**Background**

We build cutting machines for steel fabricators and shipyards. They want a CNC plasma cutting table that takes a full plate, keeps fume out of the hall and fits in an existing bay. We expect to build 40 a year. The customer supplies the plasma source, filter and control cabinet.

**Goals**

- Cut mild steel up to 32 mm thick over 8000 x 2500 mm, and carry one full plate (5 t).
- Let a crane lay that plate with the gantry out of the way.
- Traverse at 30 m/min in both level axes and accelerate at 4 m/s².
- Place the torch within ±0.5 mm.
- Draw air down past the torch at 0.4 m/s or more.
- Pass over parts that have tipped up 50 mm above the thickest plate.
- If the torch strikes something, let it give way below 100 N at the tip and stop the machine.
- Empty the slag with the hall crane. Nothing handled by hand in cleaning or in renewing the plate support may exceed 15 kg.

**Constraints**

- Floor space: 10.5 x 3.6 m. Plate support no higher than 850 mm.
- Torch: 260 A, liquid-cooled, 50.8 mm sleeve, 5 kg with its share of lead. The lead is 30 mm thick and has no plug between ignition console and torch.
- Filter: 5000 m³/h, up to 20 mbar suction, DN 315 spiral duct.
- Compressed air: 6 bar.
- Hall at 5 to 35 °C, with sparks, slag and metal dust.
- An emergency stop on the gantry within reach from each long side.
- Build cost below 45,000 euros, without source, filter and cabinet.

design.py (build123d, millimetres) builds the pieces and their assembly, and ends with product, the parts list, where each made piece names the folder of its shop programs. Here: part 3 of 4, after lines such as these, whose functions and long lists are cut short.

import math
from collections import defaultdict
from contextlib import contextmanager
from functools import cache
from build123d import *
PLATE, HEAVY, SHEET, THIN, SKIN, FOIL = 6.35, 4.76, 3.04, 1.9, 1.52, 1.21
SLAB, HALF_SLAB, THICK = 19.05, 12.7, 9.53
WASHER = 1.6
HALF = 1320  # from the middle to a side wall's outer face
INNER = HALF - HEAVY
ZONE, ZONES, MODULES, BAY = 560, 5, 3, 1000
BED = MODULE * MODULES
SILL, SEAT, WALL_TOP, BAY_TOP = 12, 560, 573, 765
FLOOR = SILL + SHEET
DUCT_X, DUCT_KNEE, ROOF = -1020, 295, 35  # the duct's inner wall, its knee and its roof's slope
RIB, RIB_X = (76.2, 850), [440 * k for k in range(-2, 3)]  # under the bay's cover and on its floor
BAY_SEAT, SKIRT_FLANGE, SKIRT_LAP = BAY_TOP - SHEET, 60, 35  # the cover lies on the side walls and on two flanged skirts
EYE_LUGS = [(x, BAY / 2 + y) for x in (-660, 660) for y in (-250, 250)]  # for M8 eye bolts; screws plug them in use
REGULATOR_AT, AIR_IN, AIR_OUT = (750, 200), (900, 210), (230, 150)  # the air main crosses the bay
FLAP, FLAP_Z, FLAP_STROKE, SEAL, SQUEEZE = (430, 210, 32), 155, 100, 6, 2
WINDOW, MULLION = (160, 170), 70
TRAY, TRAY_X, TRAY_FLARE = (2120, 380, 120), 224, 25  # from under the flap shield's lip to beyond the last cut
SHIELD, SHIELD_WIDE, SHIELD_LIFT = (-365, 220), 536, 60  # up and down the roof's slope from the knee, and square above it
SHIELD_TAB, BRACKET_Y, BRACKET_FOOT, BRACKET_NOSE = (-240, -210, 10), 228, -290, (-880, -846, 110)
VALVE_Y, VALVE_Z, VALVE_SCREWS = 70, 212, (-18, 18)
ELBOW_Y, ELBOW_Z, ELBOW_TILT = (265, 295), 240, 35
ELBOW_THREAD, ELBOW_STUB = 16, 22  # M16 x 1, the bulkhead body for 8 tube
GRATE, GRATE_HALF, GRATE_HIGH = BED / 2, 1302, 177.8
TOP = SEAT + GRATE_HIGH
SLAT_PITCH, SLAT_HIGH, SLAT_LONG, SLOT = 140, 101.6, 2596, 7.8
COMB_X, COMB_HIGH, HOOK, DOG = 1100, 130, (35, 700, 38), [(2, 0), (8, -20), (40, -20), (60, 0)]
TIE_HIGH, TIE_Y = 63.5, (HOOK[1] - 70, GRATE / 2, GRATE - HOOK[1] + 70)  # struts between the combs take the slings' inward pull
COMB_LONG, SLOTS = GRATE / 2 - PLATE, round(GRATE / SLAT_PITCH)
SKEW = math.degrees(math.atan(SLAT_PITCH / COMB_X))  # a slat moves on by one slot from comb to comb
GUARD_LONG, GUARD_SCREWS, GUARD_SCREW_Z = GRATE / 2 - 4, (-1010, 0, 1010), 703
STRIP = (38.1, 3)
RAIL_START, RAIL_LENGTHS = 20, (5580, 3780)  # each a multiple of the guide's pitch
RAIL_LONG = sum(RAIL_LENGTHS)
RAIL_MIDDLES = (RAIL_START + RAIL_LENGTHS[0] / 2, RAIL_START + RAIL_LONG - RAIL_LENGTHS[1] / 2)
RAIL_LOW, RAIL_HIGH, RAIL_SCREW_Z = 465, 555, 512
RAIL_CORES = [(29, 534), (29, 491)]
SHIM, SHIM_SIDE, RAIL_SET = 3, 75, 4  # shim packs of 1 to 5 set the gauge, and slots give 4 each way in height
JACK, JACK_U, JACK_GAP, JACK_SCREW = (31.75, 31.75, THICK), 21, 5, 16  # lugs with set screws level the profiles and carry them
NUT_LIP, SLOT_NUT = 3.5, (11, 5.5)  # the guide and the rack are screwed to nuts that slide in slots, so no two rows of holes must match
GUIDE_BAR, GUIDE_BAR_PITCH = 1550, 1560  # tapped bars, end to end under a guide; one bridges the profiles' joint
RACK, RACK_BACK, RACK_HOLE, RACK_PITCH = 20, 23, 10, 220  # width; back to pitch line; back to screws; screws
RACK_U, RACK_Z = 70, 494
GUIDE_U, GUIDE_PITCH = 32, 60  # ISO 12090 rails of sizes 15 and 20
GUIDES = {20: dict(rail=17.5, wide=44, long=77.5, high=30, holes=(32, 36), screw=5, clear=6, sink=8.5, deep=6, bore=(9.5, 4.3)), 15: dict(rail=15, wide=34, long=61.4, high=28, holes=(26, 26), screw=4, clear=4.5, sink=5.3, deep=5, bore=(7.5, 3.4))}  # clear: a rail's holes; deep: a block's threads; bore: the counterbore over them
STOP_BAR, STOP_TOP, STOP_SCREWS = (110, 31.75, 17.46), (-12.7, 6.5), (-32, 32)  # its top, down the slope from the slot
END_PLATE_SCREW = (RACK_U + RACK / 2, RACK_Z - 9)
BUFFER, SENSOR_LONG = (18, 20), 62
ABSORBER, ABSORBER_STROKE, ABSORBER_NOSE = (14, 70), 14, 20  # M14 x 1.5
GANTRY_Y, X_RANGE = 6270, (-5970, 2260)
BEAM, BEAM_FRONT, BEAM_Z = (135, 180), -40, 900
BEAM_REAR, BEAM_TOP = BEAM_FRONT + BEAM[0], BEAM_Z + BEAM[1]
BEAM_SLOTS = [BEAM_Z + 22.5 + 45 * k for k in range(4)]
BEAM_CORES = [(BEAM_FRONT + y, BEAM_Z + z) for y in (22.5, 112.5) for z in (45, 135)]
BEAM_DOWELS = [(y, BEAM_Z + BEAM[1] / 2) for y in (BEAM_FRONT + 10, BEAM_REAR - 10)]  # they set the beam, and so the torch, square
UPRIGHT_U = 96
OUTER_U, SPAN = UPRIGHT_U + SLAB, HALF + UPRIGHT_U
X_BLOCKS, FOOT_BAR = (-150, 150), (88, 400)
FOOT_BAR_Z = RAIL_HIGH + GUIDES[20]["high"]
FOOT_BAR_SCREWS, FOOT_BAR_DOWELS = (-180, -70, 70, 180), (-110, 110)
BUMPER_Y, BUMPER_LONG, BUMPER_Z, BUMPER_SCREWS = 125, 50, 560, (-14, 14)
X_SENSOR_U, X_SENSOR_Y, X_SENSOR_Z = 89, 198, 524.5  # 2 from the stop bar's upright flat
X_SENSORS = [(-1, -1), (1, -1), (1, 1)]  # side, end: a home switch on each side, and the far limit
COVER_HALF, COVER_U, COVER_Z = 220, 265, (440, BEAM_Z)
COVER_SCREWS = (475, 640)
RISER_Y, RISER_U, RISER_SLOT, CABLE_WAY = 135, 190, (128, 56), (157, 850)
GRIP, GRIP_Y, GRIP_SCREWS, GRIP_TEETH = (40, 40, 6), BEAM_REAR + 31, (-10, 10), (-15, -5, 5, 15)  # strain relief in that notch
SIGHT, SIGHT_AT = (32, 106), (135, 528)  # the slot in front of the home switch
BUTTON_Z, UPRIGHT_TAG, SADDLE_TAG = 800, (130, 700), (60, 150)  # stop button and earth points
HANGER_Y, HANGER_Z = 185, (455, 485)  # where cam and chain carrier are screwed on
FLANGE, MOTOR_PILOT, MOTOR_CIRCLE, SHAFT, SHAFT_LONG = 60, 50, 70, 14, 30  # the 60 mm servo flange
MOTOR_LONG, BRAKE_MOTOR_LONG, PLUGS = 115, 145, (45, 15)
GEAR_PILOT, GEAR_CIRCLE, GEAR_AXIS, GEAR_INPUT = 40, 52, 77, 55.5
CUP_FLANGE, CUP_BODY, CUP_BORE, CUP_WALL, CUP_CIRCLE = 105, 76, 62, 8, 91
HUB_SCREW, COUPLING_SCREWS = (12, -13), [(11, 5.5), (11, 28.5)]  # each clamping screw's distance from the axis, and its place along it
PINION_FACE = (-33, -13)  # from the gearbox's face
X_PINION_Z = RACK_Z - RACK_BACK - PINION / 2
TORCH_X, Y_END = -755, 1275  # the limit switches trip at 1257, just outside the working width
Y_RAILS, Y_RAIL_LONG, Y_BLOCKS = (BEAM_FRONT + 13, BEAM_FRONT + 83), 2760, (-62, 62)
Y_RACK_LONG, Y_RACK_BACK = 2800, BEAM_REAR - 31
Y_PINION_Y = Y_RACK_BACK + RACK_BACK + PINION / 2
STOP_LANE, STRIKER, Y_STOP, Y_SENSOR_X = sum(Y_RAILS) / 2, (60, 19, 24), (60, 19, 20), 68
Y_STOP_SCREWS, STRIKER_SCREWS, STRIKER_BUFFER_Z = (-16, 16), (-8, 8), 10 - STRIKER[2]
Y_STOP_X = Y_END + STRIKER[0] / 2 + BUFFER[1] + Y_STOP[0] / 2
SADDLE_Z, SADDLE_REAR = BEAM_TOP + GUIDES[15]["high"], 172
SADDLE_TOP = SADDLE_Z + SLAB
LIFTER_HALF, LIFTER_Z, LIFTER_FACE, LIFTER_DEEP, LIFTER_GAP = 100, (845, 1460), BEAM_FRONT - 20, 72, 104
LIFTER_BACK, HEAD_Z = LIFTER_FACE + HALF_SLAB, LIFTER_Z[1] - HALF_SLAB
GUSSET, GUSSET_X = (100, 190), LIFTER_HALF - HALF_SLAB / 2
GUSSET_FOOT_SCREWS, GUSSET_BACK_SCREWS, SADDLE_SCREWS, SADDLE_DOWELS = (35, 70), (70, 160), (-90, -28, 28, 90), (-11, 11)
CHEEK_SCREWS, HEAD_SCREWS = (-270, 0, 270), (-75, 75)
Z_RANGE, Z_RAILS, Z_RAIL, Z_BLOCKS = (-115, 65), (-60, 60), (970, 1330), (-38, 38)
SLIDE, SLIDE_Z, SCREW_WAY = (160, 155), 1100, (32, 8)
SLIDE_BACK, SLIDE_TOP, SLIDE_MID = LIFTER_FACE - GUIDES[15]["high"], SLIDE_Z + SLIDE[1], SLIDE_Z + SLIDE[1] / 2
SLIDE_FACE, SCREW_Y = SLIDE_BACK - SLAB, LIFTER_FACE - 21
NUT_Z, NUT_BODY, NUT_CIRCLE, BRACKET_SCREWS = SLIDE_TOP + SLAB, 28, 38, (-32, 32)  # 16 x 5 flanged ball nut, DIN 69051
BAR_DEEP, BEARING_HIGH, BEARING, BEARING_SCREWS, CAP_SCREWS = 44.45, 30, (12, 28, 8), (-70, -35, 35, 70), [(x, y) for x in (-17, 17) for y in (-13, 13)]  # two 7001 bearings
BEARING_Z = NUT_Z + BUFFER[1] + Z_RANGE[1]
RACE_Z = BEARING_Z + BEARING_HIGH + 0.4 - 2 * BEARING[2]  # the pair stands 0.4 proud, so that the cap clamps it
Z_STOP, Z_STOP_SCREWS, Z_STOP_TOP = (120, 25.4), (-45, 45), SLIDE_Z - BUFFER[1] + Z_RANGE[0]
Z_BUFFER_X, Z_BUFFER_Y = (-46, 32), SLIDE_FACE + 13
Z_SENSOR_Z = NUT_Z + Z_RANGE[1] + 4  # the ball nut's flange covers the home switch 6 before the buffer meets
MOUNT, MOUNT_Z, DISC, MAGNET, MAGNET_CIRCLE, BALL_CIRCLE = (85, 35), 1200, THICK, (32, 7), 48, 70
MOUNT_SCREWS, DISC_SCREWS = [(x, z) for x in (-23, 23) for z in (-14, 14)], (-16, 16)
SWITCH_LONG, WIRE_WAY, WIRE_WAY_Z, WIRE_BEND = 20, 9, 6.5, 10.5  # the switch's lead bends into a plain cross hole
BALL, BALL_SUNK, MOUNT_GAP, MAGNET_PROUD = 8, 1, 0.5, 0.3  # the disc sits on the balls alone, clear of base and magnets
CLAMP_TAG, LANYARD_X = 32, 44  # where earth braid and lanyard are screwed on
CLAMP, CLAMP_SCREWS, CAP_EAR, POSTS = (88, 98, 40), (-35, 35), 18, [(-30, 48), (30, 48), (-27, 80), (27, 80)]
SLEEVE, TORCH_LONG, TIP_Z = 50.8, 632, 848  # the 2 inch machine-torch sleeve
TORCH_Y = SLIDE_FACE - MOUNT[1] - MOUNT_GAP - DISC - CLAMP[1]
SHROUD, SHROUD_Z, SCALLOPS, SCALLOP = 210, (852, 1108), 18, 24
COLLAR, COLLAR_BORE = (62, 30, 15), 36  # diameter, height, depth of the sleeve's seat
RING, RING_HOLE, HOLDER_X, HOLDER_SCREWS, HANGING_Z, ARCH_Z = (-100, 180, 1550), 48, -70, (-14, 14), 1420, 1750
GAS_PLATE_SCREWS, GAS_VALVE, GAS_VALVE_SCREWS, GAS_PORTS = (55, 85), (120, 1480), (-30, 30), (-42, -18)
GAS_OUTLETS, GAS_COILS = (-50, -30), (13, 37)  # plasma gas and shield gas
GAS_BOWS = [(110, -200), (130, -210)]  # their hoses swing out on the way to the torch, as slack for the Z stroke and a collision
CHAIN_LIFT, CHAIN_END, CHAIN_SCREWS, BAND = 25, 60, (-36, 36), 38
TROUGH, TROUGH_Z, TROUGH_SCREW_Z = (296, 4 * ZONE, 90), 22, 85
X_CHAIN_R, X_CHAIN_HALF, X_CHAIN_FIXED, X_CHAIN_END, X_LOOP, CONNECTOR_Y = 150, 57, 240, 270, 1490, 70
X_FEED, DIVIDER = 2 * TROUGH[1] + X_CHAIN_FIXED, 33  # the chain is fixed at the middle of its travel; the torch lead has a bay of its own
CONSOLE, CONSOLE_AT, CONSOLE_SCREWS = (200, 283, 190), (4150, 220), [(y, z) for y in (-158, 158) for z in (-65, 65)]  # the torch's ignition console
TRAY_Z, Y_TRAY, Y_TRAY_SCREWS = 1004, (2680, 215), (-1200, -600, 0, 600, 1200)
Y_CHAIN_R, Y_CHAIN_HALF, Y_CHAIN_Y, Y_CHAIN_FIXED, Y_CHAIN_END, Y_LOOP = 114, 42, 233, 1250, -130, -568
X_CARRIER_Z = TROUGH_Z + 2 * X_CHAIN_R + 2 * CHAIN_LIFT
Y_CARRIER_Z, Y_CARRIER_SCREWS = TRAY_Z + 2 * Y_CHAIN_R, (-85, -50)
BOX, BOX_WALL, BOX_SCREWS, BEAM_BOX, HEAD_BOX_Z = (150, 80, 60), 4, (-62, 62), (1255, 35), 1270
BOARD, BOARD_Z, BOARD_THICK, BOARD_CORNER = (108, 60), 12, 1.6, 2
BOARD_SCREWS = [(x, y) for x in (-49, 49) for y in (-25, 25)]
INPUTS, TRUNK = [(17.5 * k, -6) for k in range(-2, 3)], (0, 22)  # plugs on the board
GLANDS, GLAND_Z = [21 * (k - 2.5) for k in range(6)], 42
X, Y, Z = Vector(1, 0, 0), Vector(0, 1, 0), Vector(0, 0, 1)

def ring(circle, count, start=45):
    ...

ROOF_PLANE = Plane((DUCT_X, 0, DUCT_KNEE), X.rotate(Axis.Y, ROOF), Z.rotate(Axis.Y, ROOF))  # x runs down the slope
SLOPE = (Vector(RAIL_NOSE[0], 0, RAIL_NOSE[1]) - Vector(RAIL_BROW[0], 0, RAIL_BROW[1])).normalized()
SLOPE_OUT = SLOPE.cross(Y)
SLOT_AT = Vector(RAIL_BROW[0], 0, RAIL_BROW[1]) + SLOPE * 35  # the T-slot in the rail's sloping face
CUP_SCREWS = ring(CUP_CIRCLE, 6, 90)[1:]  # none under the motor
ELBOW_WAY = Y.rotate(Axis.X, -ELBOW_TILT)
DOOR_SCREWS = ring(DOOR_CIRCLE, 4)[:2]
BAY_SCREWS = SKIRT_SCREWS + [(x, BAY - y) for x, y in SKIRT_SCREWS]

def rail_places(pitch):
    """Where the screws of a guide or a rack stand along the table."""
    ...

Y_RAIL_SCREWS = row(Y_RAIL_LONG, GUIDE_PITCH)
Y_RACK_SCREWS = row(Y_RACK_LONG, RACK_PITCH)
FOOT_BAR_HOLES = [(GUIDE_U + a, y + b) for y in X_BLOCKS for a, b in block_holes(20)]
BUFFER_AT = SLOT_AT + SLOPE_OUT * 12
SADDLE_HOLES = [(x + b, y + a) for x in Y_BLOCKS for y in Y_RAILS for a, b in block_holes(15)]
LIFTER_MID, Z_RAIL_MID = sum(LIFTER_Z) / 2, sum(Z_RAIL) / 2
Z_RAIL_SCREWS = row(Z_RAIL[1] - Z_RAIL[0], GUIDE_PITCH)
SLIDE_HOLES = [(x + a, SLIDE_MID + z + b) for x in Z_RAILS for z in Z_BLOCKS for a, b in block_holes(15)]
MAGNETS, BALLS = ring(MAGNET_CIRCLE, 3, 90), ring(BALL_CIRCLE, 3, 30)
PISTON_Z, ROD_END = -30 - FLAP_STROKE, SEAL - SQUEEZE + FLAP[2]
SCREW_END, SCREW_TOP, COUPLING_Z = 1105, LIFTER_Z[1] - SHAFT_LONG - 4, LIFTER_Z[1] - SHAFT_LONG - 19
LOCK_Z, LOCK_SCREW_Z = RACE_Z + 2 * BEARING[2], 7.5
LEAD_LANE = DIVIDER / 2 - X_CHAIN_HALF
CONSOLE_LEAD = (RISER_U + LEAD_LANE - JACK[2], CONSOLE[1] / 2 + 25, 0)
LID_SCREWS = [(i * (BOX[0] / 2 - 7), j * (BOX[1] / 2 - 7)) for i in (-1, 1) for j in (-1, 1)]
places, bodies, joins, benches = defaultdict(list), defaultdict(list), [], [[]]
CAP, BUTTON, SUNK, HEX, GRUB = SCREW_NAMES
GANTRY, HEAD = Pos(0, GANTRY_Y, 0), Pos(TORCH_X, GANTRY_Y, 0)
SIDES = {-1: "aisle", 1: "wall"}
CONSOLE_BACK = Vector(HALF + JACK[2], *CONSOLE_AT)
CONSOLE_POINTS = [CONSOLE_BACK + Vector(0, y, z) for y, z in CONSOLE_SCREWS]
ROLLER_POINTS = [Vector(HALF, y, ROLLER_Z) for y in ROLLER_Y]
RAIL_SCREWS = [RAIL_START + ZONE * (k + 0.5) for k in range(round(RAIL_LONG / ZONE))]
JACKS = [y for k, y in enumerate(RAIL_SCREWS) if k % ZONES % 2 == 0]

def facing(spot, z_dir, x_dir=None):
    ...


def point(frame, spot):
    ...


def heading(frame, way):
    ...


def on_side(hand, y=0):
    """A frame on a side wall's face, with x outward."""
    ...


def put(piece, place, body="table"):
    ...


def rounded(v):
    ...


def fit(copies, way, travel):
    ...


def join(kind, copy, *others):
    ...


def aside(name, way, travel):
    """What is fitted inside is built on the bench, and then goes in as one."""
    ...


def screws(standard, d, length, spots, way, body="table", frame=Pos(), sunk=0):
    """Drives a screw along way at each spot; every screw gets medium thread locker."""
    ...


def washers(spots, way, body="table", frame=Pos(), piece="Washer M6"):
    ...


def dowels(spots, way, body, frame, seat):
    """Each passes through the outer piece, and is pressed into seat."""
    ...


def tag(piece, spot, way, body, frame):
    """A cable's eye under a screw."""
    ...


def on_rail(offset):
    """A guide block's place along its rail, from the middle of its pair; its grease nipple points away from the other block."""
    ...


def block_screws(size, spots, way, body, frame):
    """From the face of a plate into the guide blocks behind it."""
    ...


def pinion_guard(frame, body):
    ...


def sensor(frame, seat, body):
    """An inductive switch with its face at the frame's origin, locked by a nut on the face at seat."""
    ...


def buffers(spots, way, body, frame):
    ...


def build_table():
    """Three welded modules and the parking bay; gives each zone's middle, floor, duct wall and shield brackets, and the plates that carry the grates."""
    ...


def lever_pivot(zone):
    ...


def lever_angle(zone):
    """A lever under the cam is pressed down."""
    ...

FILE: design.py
def build_zones(zones):
    frames = [facing((DUCT_X - SHEET, y, FLAP_Z), X, Y) for y, *_ in zones]
    cylinders = [put("Flap cylinder", f) for f in frames] + [put("Piston rod", f, f"flap {k + 1}") for k, f in enumerate(frames)]
    benches[-1].append({"put": cylinders, "path": [[-66, 0, 0], [0, (WINDOW[0] + MULLION) / 2, 0], [460, 0, 0], [0, 0, 450]]})
    fit([put("Cylinder nut", f * Pos(0, 0, SHEET)) for f in frames], X, 60)
    for seal, (_, _, duct, _) in zip(fit([put("Flap seal", f * Pos(0, 0, SHEET)) for f in frames], X, 200), zones):
        join("glue", seal, duct)
    fit([put("Flap", f * Location((0, 0, ROD_END + SHEET), (180, 0, 0)), f"flap {k + 1}") for k, f in enumerate(frames)], X, 200)
    fit([put("Rod nut", f * Pos(0, 0, ROD_END + SHEET), f"flap {k + 1}") for k, f in enumerate(frames)], X, 25)
    for tray, (_, floors, _, _) in zip(fit([put("Slag tray", Pos(TRAY_X, y, FLOOR)) for y, *_ in zones], Z, 600), zones):
        join("rests", tray, *floors)
    spots = [(-HALF, ZONE * (k + 1) + VALVE_Y, VALVE_Z) for k in range(len(zones))]
    valves = [put("Zone valve", Pos(*s)) for s in spots] + [put("Valve lever", Location(lever_pivot(k), (lever_angle(k), 0, 0)), f"lever {k + 1}") for k in range(len(zones))]
    benches[-1].append({"put": valves, "path": [[0, 0, 12], [-70, 0, 0]]})
    screws(CAP, 4, 30, [(x - 22, y + a, z) for x, y, z in spots for a in VALVE_SCREWS], X)
    regulator = Location((HALF, BED + REGULATOR_AT[0], REGULATOR_AT[1]), (0, 0, 180))
    fit(put("Air regulator", regulator), X, 50)
    screws(CAP, 4, 30, [(-22, a, 0) for a in VALVE_SCREWS], X, frame=regulator)
    for y in ELBOW_Y:
        fit([put("Elbow", facing((-HALF, ZONE * k + y, ELBOW_Z), -X, ELBOW_WAY)) for k in range(len(zones))], -X, ELBOW_STUB + 6)
    for hand, (y, z) in zip(SIDES, (AIR_OUT, AIR_IN)):
        fit(put("Elbow", facing((hand * HALF, BED + y, z), X * hand, -Y)), X * hand, ELBOW_STUB + 6)

def mount_profiles(hand):
    """Jack screws set each profile level and carry it; shim packs set it straight, and to the gantry's gauge."""
    out = X * hand
    for piece, middle, length in zip(("Long rail profile", "Short rail profile"), RAIL_MIDDLES, RAIL_LENGTHS):
        with aside(f"{SIDES[hand]} {piece.lower()}", out, 100):
            fit(put(piece, on_side(hand, middle)), out, 100)
            fit([put("Slot nut M8", facing((hand * (HALF + SHIM + 4.5), y, RAIL_SCREW_Z), -out, Z)) for y in RAIL_SCREWS if abs(y - middle) < length / 2], Y, length)
    screws(GRUB, 8, JACK_SCREW, [(hand * (HALF + JACK_U), y, RAIL_LOW - JACK_SCREW) for y in JACKS], Z)
    washers([(hand * INNER, y, RAIL_SCREW_Z) for y in RAIL_SCREWS], -out, piece="Washer M8")
    screws(CAP, 8, 20, [(hand * (INNER - WASHER), y, RAIL_SCREW_Z) for y in RAIL_SCREWS], out)
    fit([put("Shim pack", Pos(hand * (HALF + SHIM / 2), y, RAIL_SCREW_Z)) for y in RAIL_SCREWS], Z, 110)


def build_rails():
    """Profiles, guides, racks and stops on both sides."""
    for hand in SIDES:
        out = X * hand
        mount_profiles(hand)
        guide = Pos(hand * (HALF + GUIDE_U), 0, RAIL_HIGH)
        fit([put("Guide slot bar", guide * Pos(0, RAIL_START + GUIDE_BAR_PITCH * (k + 0.5), -NUT_LIP)) for k in range(RAIL_LONG // GUIDE_BAR_PITCH)], Y, BED + BAY)
        fit(put("X guide rail", guide), Z, 60)
        screws(CAP, 5, 20, [(0, y, GUIDES[20]["rail"] - GUIDES[20]["sink"]) for y in rail_places(GUIDE_PITCH)], -Z, frame=guide)
        fit([put("X guide block", GANTRY * guide * on_rail(y), "gantry") for y in X_BLOCKS], Y, BED + BAY - GANTRY_Y + FOOT_BAR[1])
        fit([put("Slot nut M6", facing((hand * (HALF + RACK_U - NUT_LIP), y, RACK_Z - RACK_HOLE), out, Z)) for y in rail_places(RACK_PITCH)], Y, BED + BAY)
        fit(put("X rack", Pos(hand * (HALF + RACK_U + RACK / 2), 0, RACK_Z)), out, 40)
        first, *others = [Vector(hand * (HALF + RACK_U + RACK), y, RACK_Z - RACK_HOLE) for y in rail_places(RACK_PITCH)]
        screws(BUTTON, 6, 30, others, -out)
        fit(put("Rack keeper", Pos(first + out * SHEET / 2)), out, 20)
        screws(BUTTON, 6, 35, [first + out * SHEET], -out)
        for end, reach in zip((-1, 1), X_RANGE):
            bar = on_side(hand, GANTRY_Y + reach + end * (BUMPER_Y + BUMPER_LONG / 2 + ABSORBER_NOSE + STOP_BAR[0] / 2)) * facing(SLOT_AT, SLOPE_OUT, SLOPE)
            fit(put("Slot bar", bar * Pos(0, 0, -2.5)), Y * end, 750)  # at the home end it butts on the end plate, so that no blow shifts the zero
            fit(put("Stop bar", bar), heading(bar, Z), 30)
            screws(BUTTON, 6, 25, [(0, y, STOP_BAR[2]) for y in STOP_SCREWS], -Z, frame=bar)
            y = RAIL_START + RAIL_LONG / 2 + end * (RAIL_LONG + PLATE) / 2
            fit(put("Rail end plate", on_side(hand, y)), Y * end, 30)
            screws(BUTTON, 8, 20, [(hand * (HALF + u), y + end * PLATE / 2, z) for u, z in RAIL_CORES], Y * -end)
            screws(BUTTON, 6, 16, [(hand * (HALF + END_PLATE_SCREW[0]), y + end * PLATE / 2, END_PLATE_SCREW[1])], Y * -end)


def build_chain_way():
    """Four troughs, with the connector in the first and the chain's fixed end in the third; the rollers, and the ignition console."""
    fittings = {0: ("Base connector", CONNECTOR_Y), 2: ("X chain end", X_CHAIN_FIXED)}
    for k in range(4):
        trough = on_side(1, k * TROUGH[1])
        if k not in fittings:
            fit(put("Chain trough", trough), X, 100)
            continue
        piece, y = fittings[k]
        with aside(f"trough {k + 1}", X, 100):
            fit(put("Chain trough", trough), Z, 50)
            fit(put(piece, trough * Pos(RISER_U, y, TROUGH_Z)), Z, 100)
            screws(BUTTON, 6, 10, [(RISER_U + a, y, TROUGH_Z - SHEET) for a in CHAIN_SCREWS], Z, frame=trough)
    middles = [ZONE * (k + 0.5) for k in range(ZONES * MODULES + 1)]
    screws(BUTTON, 6, 16, [(HALF + SHEET, y, TROUGH_SCREW_Z) for y in middles], -X)
    fit([put("Nut M6", facing((INNER, y, TROUGH_SCREW_Z), -X)) for y in middles], -X, 15)
    for k, spot in enumerate(ROLLER_POINTS):
        fit([put("Roller axle", facing(spot, X)), put("Chain roller", facing(spot, X), f"roller {k + 1}")], X, 25)
    fit(put("Ignition console", Pos(CONSOLE_BACK)), X, 20)
    fit([put("Washer M8", facing(spot + X * 3, X)) for spot in CONSOLE_POINTS], X, CONSOLE[0])
    screws(BUTTON, 8, 12, [spot + X * (3 + WASHER) for spot in CONSOLE_POINTS], -X, sunk=CONSOLE[0])


def lay_shields(zones):
    for y, _, _, brackets in zones:
        shield = put("Flap shield", Pos(0, y, 0) * ROOF_PLANE.offset(SHIELD_LIFT).location)
        benches[-1].append({"put": [shield], "path": [rounded(ROOF_PLANE.z_dir * (SHIELD_TAB[2] + 2)), [0, 0, 400]]})
        join("rests", shield, *brackets)


def cover_bay():
    bay = Pos(0, BED, 0)
    with aside("bay cover", Z, 250):
        cover = fit(put("Bay cover", bay), Z, 20)
        join("weld", cover, *fit([put("Bay rib", bay * Pos(x, BAY / 2, BAY_SEAT - RIB[0])) for x in RIB_X], -Z, 100))
        join("weld", cover, *fit([put("Tapped lug", bay * Pos(x - JACK_U, y, BAY_SEAT)) for x, y in EYE_LUGS], -Z, 20))
    screws(BUTTON, 8, 12, [(x, y, BAY_TOP) for x, y in EYE_LUGS], -Z, frame=bay)
    screws(BUTTON, 5, 12, [(x, y, BAY_TOP) for x, y in BAY_SCREWS], -Z, frame=bay)


def build_grates(bearers):
    """Two welded frames that a crane lifts out, with their loose slats; the plates lie on these."""
    slats = []
    for start in (0, GRATE):
        with aside(f"grate {1 + bool(start)}", Z, 250):
            sides = fit([put("Grate side", Pos(hand * (GRATE_HALF - PLATE / 2), start + GRATE / 2, SEAT)) for hand in SIDES], Z, 200)
            ends = fit([put("Grate end", Pos(0, start + y, SEAT)) for y in (PLATE / 2, GRATE - PLATE / 2)], Z, 200)
            combs = [fit([put("Comb", Location((x, start + y, SEAT), (0, 0, 180 * k))) for x in (-COMB_X, 0, COMB_X)], Z, 200) for k, y in enumerate((PLATE, GRATE - PLATE))]
            for end, halves in zip(ends, combs):
                join("weld", end, *sides, *halves)
            for halves in zip(*combs):
                join("weld", *halves)
            for y in TIE_Y:
                for k, tie in enumerate(fit([put("Grate tie", Pos(hand * COMB_X / 2, start + y, SEAT)) for hand in SIDES], Z, 200)):
                    join("weld", tie, *combs[y > GRATE / 2][k:k + 2])
        first, *_, last = [copy for y, copy in bearers if start < y < start + GRATE]
        for side in sides:
            join("rests", side, first, last)
        middles = [start + SLAT_PITCH * (k + 1.5) for k in range(SLOTS - 2)]
        for y, slat in zip(middles, fit([put("Slat", Location((0, y, TOP - SLAT_HIGH), (0, 0, SKEW))) for y in middles], Z, 120)):
            join("rests", slat, *[combs[y + SLAT_PITCH * (k - 1) > start + GRATE / 2][k] for k in range(3)])
            slats.append((y, slat))
    for piece, x, y, length in (("Skeleton", -385, 3275, 3150), ("Work plate", -750, 6950, 2600), ("Work plate", 0, 6880, 2600)):
        join("rests", fit(put(piece, Pos(x, y, TOP)), Z, 50), *[slat for at, slat in slats if abs(at + x * SLAT_PITCH / COMB_X - y) < length / 2][::4])


def fit_guards(hand):
    frames = [Location((hand * GRATE_HALF, GRATE * (k + 0.5) / 2, 0), (0, 0, 90 - 90 * hand)) for k in range(4)]
    fit([put("Guard", f) for f in frames], X * hand, 100)
    fit([put("Guard strip", f * Pos(THIN + STRIP[1] / 2, 0, GUARD_SCREW_Z)) for f in frames], X * hand, 100)
    screws(BUTTON, 6, 12, [point(f, (THIN + STRIP[1], y, GUARD_SCREW_Z)) for f in frames for y in GUARD_SCREWS], X * -hand)


def servo(piece, frame, body, rotor):
    """A motor with its flange on the frame's xy plane; gives its case and its shaft."""
    pair = fit([put(piece, frame, body), put(piece + " shaft", frame, rotor)], heading(frame, Z), 40)
    screws(CAP, 5, 20, [(x, y, 8) for x, y in ring(MOTOR_CIRCLE, 4)], -Z, body, frame)
    return pair


def rack_drive(name, seat, plugs, body, pinion_piece):
    """Cup, gearbox, pinion and motor; seat lies on the carrying plate's outer face, with y toward the motor, whose plugs point along plugs."""
    face = seat * Pos(0, 0, CUP_WALL - SLAB)
    flange, collar = (face * facing((0, GEAR_INPUT, GEAR_AXIS), Y, x_dir) for x_dir in (plugs.cross(Y), X))
    up = heading(seat, Z)
    with aside(f"{name} drive", up, 60):
        fit(put("Drive cup", seat, body), up, 40)
        case, hub, output = fit([put("Gearbox", face, body), put("Gearbox input", collar, f"{name} rotor"), put("Gearbox output", face, f"{name} pinion")], up, 70)
        screws(SUNK, 5, 16, [(x, y, -CUP_WALL) for x, y in ring(GEAR_CIRCLE, 4)], Z, body, face)
        fit(put("Key", face, f"{name} pinion"), heading(face, Y), 10)
        pinion = fit(put(pinion_piece, face, f"{name} pinion"), -up, 40)
        fit(put("Pinion washer", face * Pos(0, 0, PINION_FACE[0] - 2), f"{name} pinion"), -up, 10)
        screws(CAP, 5, 12, [(0, 0, PINION_FACE[0] - 2)], Z, f"{name} pinion", face)
        motor, shaft = servo("Servo", flange, body, f"{name} rotor")
        screws(CAP, 4, 12, [(HUB_SCREW[0], -3, HUB_SCREW[1])], Y, f"{name} rotor", collar, FLANGE / 2)
        join("clamp", hub, shaft)
    washers([(x, y, CUP_WALL) for x, y in CUP_SCREWS], Z, body, seat)
    screws(CAP, 6, 25, [(x, y, CUP_WALL + WASHER) for x, y in CUP_SCREWS], -Z, body, seat)
    return dict(face=face, flange=flange, case=case, hub=hub, output=output, pinion=pinion, motor=motor, shaft=shaft)


def sensor_box(frame, body, lid, spare=()):
    """A sealed box with a sensor board; the frame lies on its back, and its glands point to -y. Plugs shut the spare holes."""
    out = heading(frame, Z)
    fit(put("Sensor box", frame, body), out, 30)
    washers([(x, 0, BOX_WALL) for x in BOX_SCREWS], Z, body, frame, "Sealing washer")
    screws(CAP, 5, 12, [(x, 0, BOX_WALL + 1) for x in BOX_SCREWS], -Z, body, frame)
    fit(put("Sensor board", frame * Pos(0, 0, BOARD_Z), body), out, 60)
    screws(CAP, 3, 8, [(x, y, BOARD_Z + BOARD_THICK) for x, y in BOARD_SCREWS], -Z, body, frame)
    fit([put("Blanking plug" if k in spare else "Gland", frame * facing((x, -BOX[1] / 2, GLAND_Z), -Y, Z), body) for k, x in enumerate(GLANDS)], heading(frame, -Y), 12)
    fit(put(lid, frame * Pos(0, 0, BOX[2]), body), out, 10)
    screws(CAP, 4, 12, [(x, y, BOX[2] + BOX_WALL) for x, y in LID_SCREWS], -Z, body, frame)


BEAM_BOX_FRAME = GANTRY * facing((*BEAM_BOX, BEAM_Z), -Z, X)
HEAD_BOX_FRAME = HEAD * facing((0, LIFTER_BACK, HEAD_BOX_Z), Y, -X)


def fit_foot_bar(hand):
    frame = GANTRY * on_side(hand)
    bar = fit(put("Foot bar", frame * Pos(0, 0, FOOT_BAR_Z), "gantry"), Z, 200)
    block_screws(20, [(u, y, FOOT_BAR_Z + SLAB) for u, y in FOOT_BAR_HOLES], -Z, "gantry", frame)
    fit_guards(hand)
    return bar


def fit_upright(hand, bar):
    out, frame = X * hand, GANTRY * on_side(hand)
    with aside(f"{SIDES[hand]} upright", out, 100):
        fit(put("Upright", GANTRY * Pos(hand * (SPAN + SLAB / 2), 0, 0), "gantry"), out, 30)
        pinion_guard(GANTRY * facing((hand * SPAN, 0, X_PINION_Z), -out, Y * -hand), "gantry")
        fit([put("Bumper", frame * Pos(0, end * BUMPER_Y, 0), "gantry") for end in (-1, 1)], -out, 30)
        screws(CAP, 6, 30, [(OUTER_U, end * BUMPER_Y + y, BUMPER_Z) for end in (-1, 1) for y in BUMPER_SCREWS], -X, "gantry", frame)
        for end in (-hand, hand):
            seat = frame * facing(BUFFER_AT + Y * end * (BUMPER_Y + BUMPER_LONG / 2), Y * end)
            fit(put("Shock absorber", seat, "gantry"), heading(seat, Z), ABSORBER[1] + 5)
            fit(put("Absorber nut", seat * Pos(0, 0, -BUMPER_LONG - 5), "gantry"), heading(seat, -Z), 25)
    dowels([(OUTER_U - 3, y, FOOT_BAR_Z + SLAB / 2) for y in FOOT_BAR_DOWELS], -X, "gantry", frame, bar)
    screws(CAP, 8, 35, [(OUTER_U, y, FOOT_BAR_Z + SLAB / 2) for y in FOOT_BAR_SCREWS], -X, "gantry", frame)
    for side, end in X_SENSORS:
        if side == hand:
            sensor(GANTRY * facing((hand * (HALF + X_SENSOR_U), end * X_SENSOR_Y, X_SENSOR_Z), out), OUTER_U - X_SENSOR_U, "gantry")


def build_beam():
    with aside("beam", Z, 300):
        beam = fit(put("Beam", GANTRY, "gantry"), Z, 50)
        guides = [GANTRY * Location((0, y, BEAM_TOP), (0, 0, 90)) for y in Y_RAILS]
        fit([put("Y guide rail", g, "gantry") for g in guides], Z, 40)
        screws(CAP, 4, 20, [(x, y, BEAM_TOP + GUIDES[15]["rail"] - GUIDES[15]["sink"]) for x in Y_RAIL_SCREWS for y in Y_RAILS], -Z, "gantry", GANTRY)
        fit([put("Y guide block", Pos(TORCH_X, 0, 0) * g * on_rail(-x), "carriage") for g in guides for x in Y_BLOCKS], -X, SPAN + TORCH_X + LIFTER_HALF)
        fit(put("Y rack", GANTRY * facing((0, Y_RACK_BACK, BEAM_TOP + RACK / 2), -Y, Z), "gantry"), Z, 30)
        screws(BUTTON, 6, 30, [(x, Y_RACK_BACK + RACK_HOLE, BEAM_TOP + RACK) for x in Y_RACK_SCREWS], -Z, "gantry", GANTRY)
        fit([put("Y stop", GANTRY * Pos(end * Y_STOP_X, STOP_LANE, BEAM_TOP), "gantry") for end in (-1, 1)], Z, 30)
        screws(CAP, 6, 25, [(end * Y_STOP_X + x, STOP_LANE, BEAM_TOP + Y_STOP[2] - 6.5) for end in (-1, 1) for x in Y_STOP_SCREWS], -Z, "gantry", GANTRY)
        fit([put("Slot nut M8", GANTRY * facing((x, BEAM_REAR - 4.5, BEAM_SLOTS[1]), Y, Z), "gantry") for x in Y_TRAY_SCREWS], X, 2700)
        fit(put("Chain tray", GANTRY, "gantry"), Y, 30)
        screws(BUTTON, 8, 14, [(x, BEAM_REAR + THIN, BEAM_SLOTS[1]) for x in Y_TRAY_SCREWS], -Y, "gantry", GANTRY)
        fit(put("Y chain end", GANTRY * Location((Y_CHAIN_FIXED, Y_CHAIN_Y, TRAY_Z), (0, 0, 90)), "gantry"), Z, 60)
        screws(BUTTON, 6, 10, [(Y_CHAIN_FIXED, Y_CHAIN_Y + a, TRAY_Z - THIN) for a in CHAIN_SCREWS], Z, "gantry", GANTRY)
        sensor_box(BEAM_BOX_FRAME, "gantry", "Metal lid", (1, 4))  # its lid faces the spatter; the lamps are read with it off
    return beam


def pin_beam(hand, beam):
    dowels([(hand * (SPAN + SLAB - 3), y, z) for y, z in BEAM_DOWELS], X * -hand, "gantry", GANTRY, beam)
    screws(CAP, 12, 45, [(hand * (SPAN + SLAB), y, z) for y, z in BEAM_CORES], X * -hand, "gantry", GANTRY)


def close_end_carriage(hand):
    """The drive, the cam or the chain carrier, and the cover."""
    out, name, wall = X * hand, SIDES[hand], GANTRY * Pos(hand * HALF, 0, 0)
    drive = rack_drive(name, GANTRY * facing((hand * (HALF + OUTER_U), 0, X_PINION_Z), out, Y * hand), X * hand, "gantry", "X pinion")
    if hand < 0:
        fit(put("Valve cam", wall, "gantry"), out, 150)
        spots = [Vector(-OUTER_U - HEAVY, end * HANGER_Y, z) for end in (-1, 1) for z in HANGER_Z]
        washers(spots, out, "gantry", wall)
        screws(CAP, 6, 20, [spot + out * WASHER for spot in spots], X, "gantry", wall)
        notch = wall * Pos(-UPRIGHT_U - SLAB / 2, GRIP_Y, CABLE_WAY[1])
        fit(put("Cord grip", notch, "gantry"), Z, 45)
        screws(SUNK, 4, 16, [(0, y, GRIP[2]) for y in GRIP_SCREWS], -Z, "gantry", notch)
    else:
        tag("Earth tag", (OUTER_U, *UPRIGHT_TAG), out, "gantry", wall)
        fit(put("X chain carrier", wall, "gantry"), out, 100)
        screws(CAP, 6, 16, [(OUTER_U + HEAVY, HANGER_Y, z) for z in HANGER_Z], -X, "gantry", wall)
        fit(put("X chain end", wall * Location((RISER_U, X_CHAIN_END, X_CARRIER_Z), (180, 0, 0)), "gantry"), -Z, 30)
        screws(BUTTON, 6, 12, [(RISER_U + a, X_CHAIN_END, X_CARRIER_Z + HEAVY) for a in CHAIN_SCREWS], -Z, "gantry", wall)
    with aside(f"{name} cover", out, 200):
        hood = fit(put(f"{name.title()} cover hood", wall, "gantry"), Z, 30)
        join("weld", fit(put(f"{name.title()} cover side", wall, "gantry"), out, 180), hood)
        fit(put("Stop button", wall * facing((hand * RISER_U, COVER_HALF, BUTTON_Z), Y), "gantry"), Y, 50)
        fit(put("Button nut", wall * facing((hand * RISER_U, COVER_HALF - SKIN, BUTTON_Z), -Y), "gantry"), -Y, 45)
        if hand > 0:
            join("snap", fit(put("Edge strip", wall * Pos(RISER_U - RISER_SLOT[0] / 2, RISER_Y, COVER_Z[1]), "gantry"), Z, 10), hood)
        join("snap", fit(put("Sight trim", wall * facing((hand * SIGHT_AT[0], -COVER_HALF, SIGHT_AT[1]), -Y, X), "gantry"), -Y, 10), hood)
    for end in (-1, 1):
        screws(BUTTON, 5, 12, [(hand * (UPRIGHT_U + SLAB / 2), end * COVER_HALF, z) for z in COVER_SCREWS], Y * -end, "gantry", wall)
    return drive


Y_SENSOR_Z, Z_SENSOR_Y = BEAM_TOP + Y_STOP[2] + 2, LIFTER_FACE + 0.5  # 2 and 1.5 from their steel targets; each is set in its thread


def build_carriage():
    with aside("saddle", Z, 100):
        saddle = fit(put("Saddle", HEAD * Pos(0, 0, SADDLE_Z), "carriage"), Z, 30)
        pinion_guard(HEAD * facing((0, Y_PINION_Y, SADDLE_Z), -Z, X), "carriage")
        tag("Earth tag", (*SADDLE_TAG, SADDLE_TOP), Z, "carriage", HEAD)
        fit(put("Striker", HEAD * Pos(0, STOP_LANE, SADDLE_Z), "carriage"), -Z, 30)
        screws(CAP, 6, 30, [(x, STOP_LANE, SADDLE_Z - STRIKER[2] + 6.5) for x in STRIKER_SCREWS], Z, "carriage", HEAD)
        for end in (-1, 1):
            buffers([(end * STRIKER[0] / 2, STOP_LANE, SADDLE_Z + STRIKER_BUFFER_Z)], X * end, "carriage", HEAD)
            sensor(HEAD * Pos(end * Y_SENSOR_X, STOP_LANE, Y_SENSOR_Z), SADDLE_TOP - Y_SENSOR_Z, "carriage")
        fit([put("Gusset", HEAD * Pos(end * GUSSET_X, LIFTER_BACK, SADDLE_TOP), "carriage") for end in (-1, 1)], Z, 30)
        screws(CAP, 6, 25, [(end * GUSSET_X, LIFTER_BACK + y, SADDLE_Z + 6.5) for end in (-1, 1) for y in GUSSET_FOOT_SCREWS], Z, "carriage", HEAD)
    block_screws(15, [(x, y, SADDLE_TOP) for x, y in SADDLE_HOLES], -Z, "carriage", HEAD)
    fit(put("Lifter back", HEAD, "carriage"), -Y, 50)
    dowels([(x, LIFTER_FACE + 1, SADDLE_Z + SLAB / 2) for x in SADDLE_DOWELS], Y, "carriage", HEAD, saddle)
    screws(CAP, 8, 30, [(x, LIFTER_FACE, SADDLE_Z + SLAB / 2) for x in SADDLE_SCREWS], Y, "carriage", HEAD)
    screws(CAP, 6, 25, [(end * GUSSET_X, LIFTER_FACE, SADDLE_TOP + z) for end in (-1, 1) for z in GUSSET_BACK_SCREWS], Y, "carriage", HEAD)
    sensor(HEAD * facing((0, Z_SENSOR_Y, Z_SENSOR_Z), Y), LIFTER_BACK - Z_SENSOR_Y, "carriage")
    sensor_box(HEAD_BOX_FRAME, "carriage", "Box lid")
    tag("Earth tag", (0, LIFTER_BACK, HANGING_Z), Y, "carriage", HEAD)
    fit(put("Lead holder", HEAD, "carriage"), Y, 30)
    screws(CAP, 6, 16, [(HOLDER_X + a, LIFTER_BACK + PLATE, HANGING_Z) for a in HOLDER_SCREWS], -Y, "carriage", HEAD)
    join("snap", fit(put("Grommet", HEAD * Pos(*RING), "carriage"), Z, 15), "Lead holder-1")
    drive = rack_drive("Y", HEAD * facing((0, Y_PINION_Y, SADDLE_TOP), Z, Y), Z, "carriage", "Y pinion")
    fit(put("Y chain carrier", HEAD, "carriage"), Y, 50)
    screws(CAP, 6, 16, [(x, SADDLE_REAR + HEAVY, SADDLE_Z + SLAB / 2) for x in Y_CARRIER_SCREWS], -Y, "carriage", HEAD)
    fit(put("Y chain end", HEAD * Location((Y_CHAIN_END, Y_CHAIN_Y, Y_CARRIER_Z), (0, 0, 90)), "carriage"), Z, 30)
    screws(BUTTON, 6, 12, [(Y_CHAIN_END, Y_CHAIN_Y + a, Y_CARRIER_Z - HEAVY) for a in CHAIN_SCREWS], Z, "carriage", HEAD)
    return drive


MOUNT_FRAME = HEAD * facing((0, SLIDE_FACE, MOUNT_Z), -Y, X)
TORCH_FRAME, MOTOR_FRAME = HEAD * Pos(0, TORCH_Y, 0), HEAD * Pos(0, SCREW_Y, LIFTER_Z[1])


def build_lifter():
    guides = [HEAD * facing((x, LIFTER_FACE, Z_RAIL_MID), -Y, X) for x in Z_RAILS]
    fit([put("Z guide rail", g, "carriage") for g in guides], -Y, 40)
    screws(CAP, 4, 20, [(x, LIFTER_FACE - GUIDES[15]["rail"] + GUIDES[15]["sink"], Z_RAIL_MID + z) for x in Z_RAILS for z in Z_RAIL_SCREWS], Y, "carriage", HEAD)
    fit([put("Z guide block", Pos(0, 0, SLIDE_MID - Z_RAIL_MID) * g * on_rail(z), "slide") for g in guides for z in Z_BLOCKS], Z, 240)
    fit(put("Z stop", HEAD * Pos(0, LIFTER_FACE - BAR_DEEP / 2, Z_STOP_TOP - Z_STOP[1] / 2), "carriage"), -Y, 30)
    screws(CAP, 6, 55, [(x, LIFTER_FACE - BAR_DEEP, Z_STOP_TOP - Z_STOP[1] / 2) for x in Z_STOP_SCREWS], Y, "carriage", HEAD)
    axis = HEAD * Pos(0, SCREW_Y, 0)
    with aside("spindle", -Y, 100):
        fit(put("Bearing block", HEAD * Pos(0, 0, BEARING_Z), "carriage"), Z, 30)
        for k in (0, 1):
            seat = axis * Pos(0, 0, RACE_Z + k * BEARING[2])
            fit([put("Bearing outer ring", seat, "carriage"), put("Bearing inner ring", seat, "Z screw")], Z, 25)
        screw, _ = fit([put("Ball screw", axis, "Z screw"), put("Ball nut", axis * Pos(0, 0, NUT_Z), "slide")], -Z, 80)
        fit(put("Lock nut", axis * Pos(0, 0, LOCK_Z), "Z screw"), Z, 45)
        screws(GRUB, 4, 4, [(0, -10, LOCK_Z + LOCK_SCREW_Z)], Y, "Z screw", axis)
        fit(put("Bearing cap", axis * Pos(0, 0, LOCK_Z), "carriage"), Z, 45)
        screws(CAP, 5, 20, [(x, y, LOCK_Z + THICK) for x, y in CAP_SCREWS], -Z, "carriage", axis)
        coupling = join("clamp", fit(put("Coupling", axis * Pos(0, 0, COUPLING_Z), "Z screw"), Z, 25), screw)
        fit(put("Nut bracket", HEAD * Pos(0, 0, SLIDE_TOP), "slide"), -Z, 170)
        screws(CAP, 5, 25, [(x, y, NUT_Z + 10) for x, y in ring(NUT_CIRCLE, 4)], -Z, "slide", axis)
        buffers([(Z_BUFFER_X[0], Z_BUFFER_Y, NUT_Z)], Z, "slide", HEAD)
    screws(CAP, 6, 55, [(x, LIFTER_FACE - BAR_DEEP, BEARING_Z + BEARING_HIGH / 2) for x in BEARING_SCREWS], Y, "carriage", HEAD)
    with aside("slide", -Y, 100):
        base = fit(put("Collision base", MOUNT_FRAME, "slide"), -Y, 30)
        magnets = fit([put("Pot magnet", MOUNT_FRAME * Pos(x, y, MOUNT[1] + MAGNET_PROUD - MAGNET[1]), "slide") for x, y in MAGNETS], -Y, 12)
        join("glue", base, *magnets)
        join("press", base, *fit([put("Ball", MOUNT_FRAME * Pos(x, y, MOUNT[1] - BALL_SUNK), "slide") for x, y in BALLS], -Y, 10))
        fit(put("Collision switch", MOUNT_FRAME * facing((0, 0, MOUNT[1] - MOUNT_GAP), -Z), "slide"), -Y, 25)
        fit(put("Slide", HEAD, "slide"), Y, 30)
        screws(CAP, 6, 30, [(x, SLIDE_BACK, MOUNT_Z + z) for x, z in MOUNT_SCREWS], -Y, "slide", HEAD)
        buffers([(Z_BUFFER_X[1], SLIDE_FACE + SLAB / 2, SLIDE_Z)], -Z, "slide", HEAD)
    block_screws(15, [(x, SLIDE_FACE, z) for x, z in SLIDE_HOLES], Y, "slide", HEAD)
    screws(CAP, 6, 30, [(x, SLIDE_FACE + SLAB / 2, NUT_Z) for x in BRACKET_SCREWS], -Z, "slide", HEAD)
    fit(put("Lifter head", HEAD * Pos(0, 0, HEAD_Z), "carriage"), Z, 20)
    screws(CAP, 6, 25, [(x, LIFTER_FACE + HALF_SLAB / 2, LIFTER_Z[1]) for x in HEAD_SCREWS], -Z, "carriage", HEAD)
    join("clamp", coupling, servo("Brake servo", MOTOR_FRAME, "carriage", "Z screw")[1])
    screws(CAP, 4, 12, [(off, -3, COUPLING_Z + z) for off, z in COUPLING_SCREWS], Y, "Z screw", axis, 16)
    for end in (-1, 1):
        fit(put("Lifter cheek", HEAD * Location((0, 0, LIFTER_MID), (0, 90 - 90 * end, 0)), "carriage"), X * end, 80)
        screws(BUTTON, 4, 10, [(end * (LIFTER_HALF + THIN), LIFTER_FACE + HALF_SLAB / 2, LIFTER_MID + z) for z in CHEEK_SCREWS], X * -end, "carriage", HEAD)
    with aside("gas valve", Z, 150):
        fit(put("Gas plate", HEAD, "carriage"), Y, 20)
        fit(put("Gas valve", HEAD * Pos(GAS_VALVE[0], LIFTER_BACK, GAS_VALVE[1]), "carriage"), -Y, 20)
        screws(CAP, 6, 16, [(GAS_VALVE[0] + a, LIFTER_BACK + HEAVY, GAS_VALVE[1] + 20) for a in GAS_VALVE_SCREWS], -Y, "carriage", HEAD)
    screws(CAP, 6, 16, [(x, LIFTER_BACK + HEAVY, HANGING_Z) for x in GAS_PLATE_SCREWS], -Y, "carriage", HEAD)
    return magnets

def build_torch(magnets):
    disc_frame, tip = MOUNT_FRAME * Pos(0, 0, MOUNT[1] + MOUNT_GAP), TORCH_FRAME * Pos(0, 0, TIP_Z)
    with aside("torch", -Y, 100):
        clamp = fit(put("Torch clamp", TORCH_FRAME * Pos(0, 0, MOUNT_Z), "slide"), -Y, 30)
        join("magnet", fit(put("Collision disc", disc_frame, "slide"), Y, 30), *magnets)
        screws(SUNK, 6, 25, [(x, 0, 0) for x in DISC_SCREWS], Z, "slide", disc_frame)
        parts = fit([put(piece, tip, "slide") for piece in ("Torch sleeve", "Torch body", "Electrode", "Swirl ring", "Nozzle", "Shield cap")], -Y, 60)
        cap = fit(put("Clamp cap", TORCH_FRAME * Pos(0, 0, MOUNT_Z), "slide"), -Y, 40)
        screws(CAP, 6, 30, [(x, -CAP_EAR, MOUNT_Z) for x in CLAMP_SCREWS], Y, "slide", TORCH_FRAME)
        join("clamp", parts[0], clamp, cap)
        fit(put("Lead collar", tip * Pos(0, 0, TORCH_LONG - COLLAR[2]), "slide"), Z, 25)
        screws(GRUB, 5, 6, [(0, SLEEVE / 2 + 6, TORCH_LONG - COLLAR[2] / 2)], -Y, "slide", tip)
        with aside("shroud", -Z, 350):
            shell = fit(put("Shroud", TORCH_FRAME * Pos(0, 0, SHROUD_Z[0]), "slide"), Z, 20)
            join("weld", fit(put("Shroud lid", TORCH_FRAME * Pos(0, 0, SHROUD_Z[1] - SHEET), "slide"), Z, 20), shell)
            fit([put("Shroud post", TORCH_FRAME * Pos(x, y, SHROUD_Z[1]), "slide") for x, y in POSTS], Z, 20)
            screws(BUTTON, 6, 12, [(x, y, SHROUD_Z[1] - SHEET) for x, y in POSTS], Z, "slide", TORCH_FRAME)
        screws(CAP, 6, 50, [(x, y, MOUNT_Z + CLAMP[2] / 2) for x, y in POSTS], -Z, "slide", TORCH_FRAME)
    for end, piece in ((-1, "Earth tag"), (1, "Lanyard eye")):
        tag(piece, (end * CLAMP[0] / 2, CLAMP_TAG, MOUNT_Z), X * end, "slide", TORCH_FRAME)
    tag("Lanyard eye", (LANYARD_X, SLIDE_FACE, SLIDE_TOP + SLAB / 2), -Y, "slide", HEAD)
    front = TORCH_FRAME * Rot(0, 0, 180)
    with aside("shroud door", -Y, 120):
        door = fit(put("Shroud", front * Pos(0, 0, SHROUD_Z[0]), "slide"), Z, 20)
        join("weld", fit(put("Door flange", front * Pos(0, 0, SHROUD_Z[1] - SHEET), "slide"), Z, 20), door)
    fit([put("Knurled screw", front * Pos(x, y, SHROUD_Z[1]), "slide") for x, y in DOOR_SCREWS], Z, 14)


def build_machine():
    """Fills the lists above; gives the three rack drives."""
    zones, bearers = build_table()
    build_zones(zones)
    build_rails()
    build_chain_way()
    lay_shields(zones)
    cover_bay()
    build_grates(bearers)
    bars = {hand: fit_foot_bar(hand) for hand in SIDES}
    fit_upright(-1, bars[-1])
    beam = build_beam()
    pin_beam(-1, beam)
    fit_upright(1, bars[1])
    pin_beam(1, beam)
    drives = {name: close_end_carriage(hand) for hand, name in SIDES.items()}
    drives["Y"] = build_carriage()
    build_torch(build_lifter())
    return drives


# Cables and tubes; each point is a body, a place and a heading

DARK, PALE, WHITE, EARTH = "black rubber", "light grey plastic", "white plastic", "#8db32a plastic"
# Lanes from a chain's middle, in two layers: the torch lead beyond its divider, and the encoders furthest from it
LAYER = 8
X_LANES = dict(lead=LEAD_LANE, gas=-18, earth=-8, power=(2, 13), stop=23, trunk=32, encoder=(42, 51))
Y_LANES = dict(lead=-26, gas=-3, power=8, earth=18, trunk=26, encoder=36)


def stop(body, frame, spot, way):
    return [body, rounded(point(frame, spot)), rounded(heading(frame, Vector(way).normalized()))]


def at(body, spot, way):
    """The same in the table's, the gantry's or the torch's own coordinates."""
    return stop(body, {"table": Pos(), "gantry": GANTRY}.get(body, HEAD), spot, way)


def cable(d, finish, *stretches):
    return {"d": d, "finish": finish, "through": [s for stretch in stretches for s in stretch]}


def back(stretch):
    return [[body, spot, rounded(-Vector(way))] for body, spot, way in stretch[::-1]]


def x_chain(lane, lift=0):
    """From the trough's fixed bracket round the loop to the gantry's; lift is toward the inside of the loop."""
    x, middle, r = HALF + RISER_U + lane, TROUGH_Z + CHAIN_LIFT + X_CHAIN_R, X_CHAIN_R - lift
    return [at("table", (x, X_FEED + CHAIN_END / 2, middle - r), Y), at("gantry", (x, X_LOOP, middle - r), Y), at("gantry", (x, X_LOOP + r, middle), Z), at("gantry", (x, X_LOOP, middle + r), -Y), at("gantry", (x, X_CHAIN_END + CHAIN_END / 2, middle + r), -Y)]


def y_chain(lane, lift=0):
    y, middle, r = Y_CHAIN_Y + lane, TRAY_Z + CHAIN_LIFT + Y_CHAIN_R, Y_CHAIN_R - lift
    return [at("gantry", (Y_CHAIN_FIXED - CHAIN_END / 2, y, middle - r), -X), at("carriage", (Y_LOOP, y, middle - r), -X), at("carriage", (Y_LOOP - r, y, middle), Z), at("carriage", (Y_LOOP, y, middle + r), X), at("carriage", (Y_CHAIN_END - CHAIN_END / 2, y, middle + r), X)]


def to_gantry(lane, lift=0):
    """From the base connector along the trough, through the X chain, and up into the wall side's cover."""
    x, z, bend = HALF + RISER_U + lane, X_CARRIER_Z - CHAIN_LIFT, X_CHAIN_END - CHAIN_END / 2
    lying = [at("table", (x, y, TROUGH_Z + CHAIN_LIFT + lift), Y) for y in (CONNECTOR_Y + 35, X_FEED - CHAIN_END / 2)]
    return [*lying, *x_chain(lane, lift), at("gantry", (x, bend, z - lift), -Y), at("gantry", (x, RISER_Y - lift, z + bend - RISER_Y), Z)]


def through_cover(lane, lift=0):
    return [at("gantry", (HALF + RISER_U + lane, RISER_Y - lift, COVER_Z[1] + 2), Z)]


def to_carriage(lane, lift, y_lane):
    """On through the cover and the Y chain."""
    y, z = Y_CHAIN_Y + y_lane, TRAY_Z + CHAIN_LIFT
    return [*to_gantry(lane, lift), *through_cover(lane, lift), at("gantry", (Y_CHAIN_FIXED + CHAIN_END / 2, y, z + lift), -X), *y_chain(y_lane, lift), at("carriage", (Y_CHAIN_END + CHAIN_END / 2, y, z + 2 * Y_CHAIN_R - lift), X)]


def along_tray(k, d):
    """The k-th cable beside the beam, from the wall side to the aisle side, and through the upright's notch into the cover."""
    y = GRIP_Y + GRIP_TEETH[k]
    lying = [at("gantry", (end * Y_TRAY[0] / 2, y, TRAY_Z + d / 2 + 1), -X) for end in (1, -1)]
    return lying + [at("gantry", (48 - SPAN, y, BEAM_Z + 20), -Z)] + [at("gantry", (x - SPAN, y, CABLE_WAY[1] + GRIP[2] + d / 2), -X) for x in (12, -SLAB)]


def into_motor(body, frame, length, plug):
    return [stop(body, frame, (0, FLANGE / 2 + 24, length - PLUGS[plug]), -Y)]


def into_box(body, frame, k):
    """Through the k-th gland to its plug on the board; the last is the trunk's."""
    x, y = [*INPUTS, TRUNK][k]
    return [stop(body, frame, (GLANDS[k], -BOX[1] / 2 + reach, GLAND_Z), Y) for reach in (-22, 8)] + [stop(body, frame, (x, y, BOARD_Z + BOARD_THICK + 9), -Z)]


def motor_cables(drives):
    """Power and encoder."""
    for plug, (kind, d) in enumerate((("power", 9), ("encoder", 7))):
        (near, far), y_lane = X_LANES[kind], Y_LANES[kind]
        yield cable(d, DARK, to_gantry(near, LAYER), into_motor("gantry", drives["wall"]["flange"], MOTOR_LONG, plug))
        down = at("gantry", (-HALF - RISER_U, GRIP_Y + GRIP_TEETH[plug], 690), -Z)
        yield cable(d, DARK, to_gantry(near, -LAYER), through_cover(near, -LAYER), along_tray(plug, d), [down], into_motor("gantry", drives["aisle"]["flange"], MOTOR_LONG, plug))
        over = [at("carriage", (-30 + 12 * plug, 195, 1280 + 14 * plug), Z - Y * 2), at("carriage", (34 + PLUGS[plug] - GEAR_INPUT - MOTOR_LONG, Y_PINION_Y + 6, 1295 + 16 * plug), -X)]
        yield cable(d, DARK, to_carriage(far, LAYER, y_lane), over, into_motor("carriage", drives["Y"]["flange"], MOTOR_LONG, plug))
        rise = [at("carriage", (-45 + 12 * plug, Y_CHAIN_Y + y_lane, 1330), Z), at("carriage", (5, 90 + 14 * plug, 1470), Z - Y)]
        yield cable(d, PALE, to_carriage(far, -LAYER, y_lane), rise, into_motor("carriage", MOTOR_FRAME, BRAKE_MOTOR_LONG, plug))


def stop_cables():
    """Four cores to each button, and nothing else on them."""
    lane = X_LANES["stop"]
    ways = {1: to_gantry(lane, LAYER) + [at("gantry", (HALF + RISER_U + lane, RISER_Y + 20, BUTTON_Z - 40), Z)],
            -1: to_gantry(lane, -LAYER) + through_cover(lane, -LAYER) + along_tray(3, 6) + [at("gantry", (-HALF - RISER_U, RISER_Y + 18, BUTTON_Z + 25), -Z)]}
    for hand, way in ways.items():
        yield cable(6, DARK, way, [at("gantry", (hand * (HALF + RISER_U), COVER_HALF - 42, BUTTON_Z), Y)])


def gantry_sensor_cables():
    """The X switches to the box under the beam, and its trunk."""
    def from_cover(hand, lane, k):
        x = BEAM_BOX[0] + GLANDS[k]
        way = through_cover(lane, -22) if hand > 0 else back(along_tray(k + 2, 5)) + [at("gantry", (SPAN - 30, RISER_Y + 10 * k, TRAY_Z - 35), -Z)]
        return way + [at("gantry", (SPAN - 70, 165, 925 + 6 * k), -X), at("gantry", (x, 135, BEAM_Z - GLAND_Z), -Y), *into_box("gantry", BEAM_BOX_FRAME, k)]
    for k, (hand, end) in zip((0, 2, 3), X_SENSORS):
        tail = [at("gantry", (hand * (HALF + X_SENSOR_U + SENSOR_LONG), end * X_SENSOR_Y, X_SENSOR_Z), X * hand), at("gantry", (hand * (HALF + RISER_U + 25 * end), end * 180, 600), Z)]
        yield cable(5, DARK, tail, [at("gantry", (hand * (HALF + RISER_U + 25 * end), RISER_Y + 22, 815), Z)], from_cover(hand, 25 * end, k))
    yield cable(6.5, DARK, to_gantry(X_LANES["trunk"], LAYER), through_cover(X_LANES["trunk"], LAYER), [at("gantry", (SPAN - 20, 150, 965), -X), at("gantry", (BEAM_BOX[0] + GLANDS[5], 135, BEAM_Z - GLAND_Z), -Y)], into_box("gantry", BEAM_BOX_FRAME, 5))


def arch(inward=0):
    """From the ring over the lifter, down to the torch's collar."""
    ring_at, collar = Vector(RING), Vector(0, TORCH_Y, TIP_Z + TORCH_LONG + COLLAR[2])
    ahead = Vector(collar.X - ring_at.X, collar.Y - ring_at.Y).normalized()
    apex = Vector((ring_at.X + collar.X) / 2, (ring_at.Y + collar.Y) / 2, ARCH_Z - inward)
    return [at("carriage", ring_at + ahead * inward - Z * 10, Z), at("carriage", ring_at + ahead * inward + Z * 5, Z), at("slide", apex, ahead), at("slide", collar - ahead * inward + Z * 25, -Z)]


def head_cables():
    """Torch lead, gas hoses, and all that goes to the box on the lifter's back."""
    def from_above(k):
        x, y, z = -GLANDS[k], LIFTER_BACK + GLAND_Z, HEAD_BOX_Z - BOX[1] / 2 - 22
        return [at("carriage", (x, y + 44, z + 40), -Z), at("carriage", (x, y + 44, z), -Z), at("carriage", (x, y + 22, z - 22), -Y), *into_box("carriage", HEAD_BOX_FRAME, k)]
    console = [at("table", CONSOLE_BACK + Vector(CONSOLE_LEAD), Y)]
    yield cable(30, "stainless steel", console, to_carriage(X_LANES["lead"], 0, Y_LANES["lead"])[1:], [at("carriage", (-10, Y_CHAIN_Y - 30, 1347), Z)], arch(), [at("slide", (0, TORCH_Y, TIP_Z + z), -Z) for z in (TORCH_LONG, 265)])
    valve = Vector(GAS_VALVE[0], LIFTER_BACK, GAS_VALVE[1])
    for k, (port, outlet, bow) in enumerate(zip(GAS_PORTS, GAS_OUTLETS, GAS_BOWS)):  # plasma gas and shield gas; each goes on to its tube on the torch inside the lead's braid
        over = [at("carriage", (-48 - 14 * k, Y_CHAIN_Y + Y_LANES["gas"], 1330), Z), at("carriage", (40 + 20 * k, 90, 1500), Z - Y), at("carriage", valve + Vector(port, 22, 105), -Y), at("carriage", valve + Vector(port, -18, 50), -Z)]
        yield cable(8, WHITE, to_carriage(X_LANES["gas"], LAYER * (1 - 2 * k), Y_LANES["gas"]), over)
        yield cable(8, WHITE, [at("carriage", valve + Vector(outlet, -46, 20), -Y), at("carriage", (*bow, valve.Z + 20), -Y), at("slide", (12 + 3 * k, TORCH_Y + 10 - 12 * k, TIP_Z + TORCH_LONG + 35), -X)])
    yield cable(5, DARK, [at("carriage", valve + Vector(25, -2, 65), Y), at("carriage", (110, 40, 1470), -Z)], from_above(0))
    for k, end in ((1, 1), (4, -1)):
        yield cable(5, DARK, [at("carriage", (end * Y_SENSOR_X, STOP_LANE, Y_SENSOR_Z + SENSOR_LONG), Z)], into_box("carriage", HEAD_BOX_FRAME, k))
    yield cable(5, DARK, [at("carriage", (0, Z_SENSOR_Y + SENSOR_LONG, Z_SENSOR_Z), Y)], from_above(2))
    tail = MOUNT[1] - MOUNT_GAP - SWITCH_LONG
    wire = [stop("slide", MOUNT_FRAME, (0, 0, tail), -Z)] + [stop("slide", MOUNT_FRAME, (0, y, tail - WIRE_BEND), Y) for y in (WIRE_BEND, MOUNT[0] / 2 + 5)]
    yield cable(3.5, DARK, wire, [at("slide", (0, TORCH_Y + 42, 1440), Z), at("slide", (0, TORCH_Y + 38, 1500), Z)], back(arch(17)[:-1]), from_above(3))
    yield cable(6.5, PALE, to_carriage(X_LANES["trunk"], -LAYER, Y_LANES["trunk"]), [at("carriage", (-62, 190, 1262), -Y), at("carriage", (-GLANDS[5], 70, 1278), -Y)], from_above(5))
    eye = Vector(LANYARD_X, SLIDE_FACE - 1.5, SLIDE_TOP + SLAB / 2 - 6)  # the lanyard lets the torch come 30 off its magnets, and no further
    yield cable(2.5, "stainless steel", [at("slide", eye, -Y - Z), at("slide", (LANYARD_X + 4, SLIDE_FACE - 38, MOUNT_Z + 15), -Y - Z), at("slide", (LANYARD_X + 8, TORCH_Y + 70, MOUNT_Z - 15), -Y), at("slide", (CLAMP[0] / 2 + 1.5, TORCH_Y + CLAMP_TAG + 6, MOUNT_Z), -Y)])


def in_trough(u, d, start, end):
    """Along the trough's floor, between the wall and the chain."""
    return [at("table", (HALF + u, y, TROUGH_Z + d / 2), Y) for y in (start, end)]
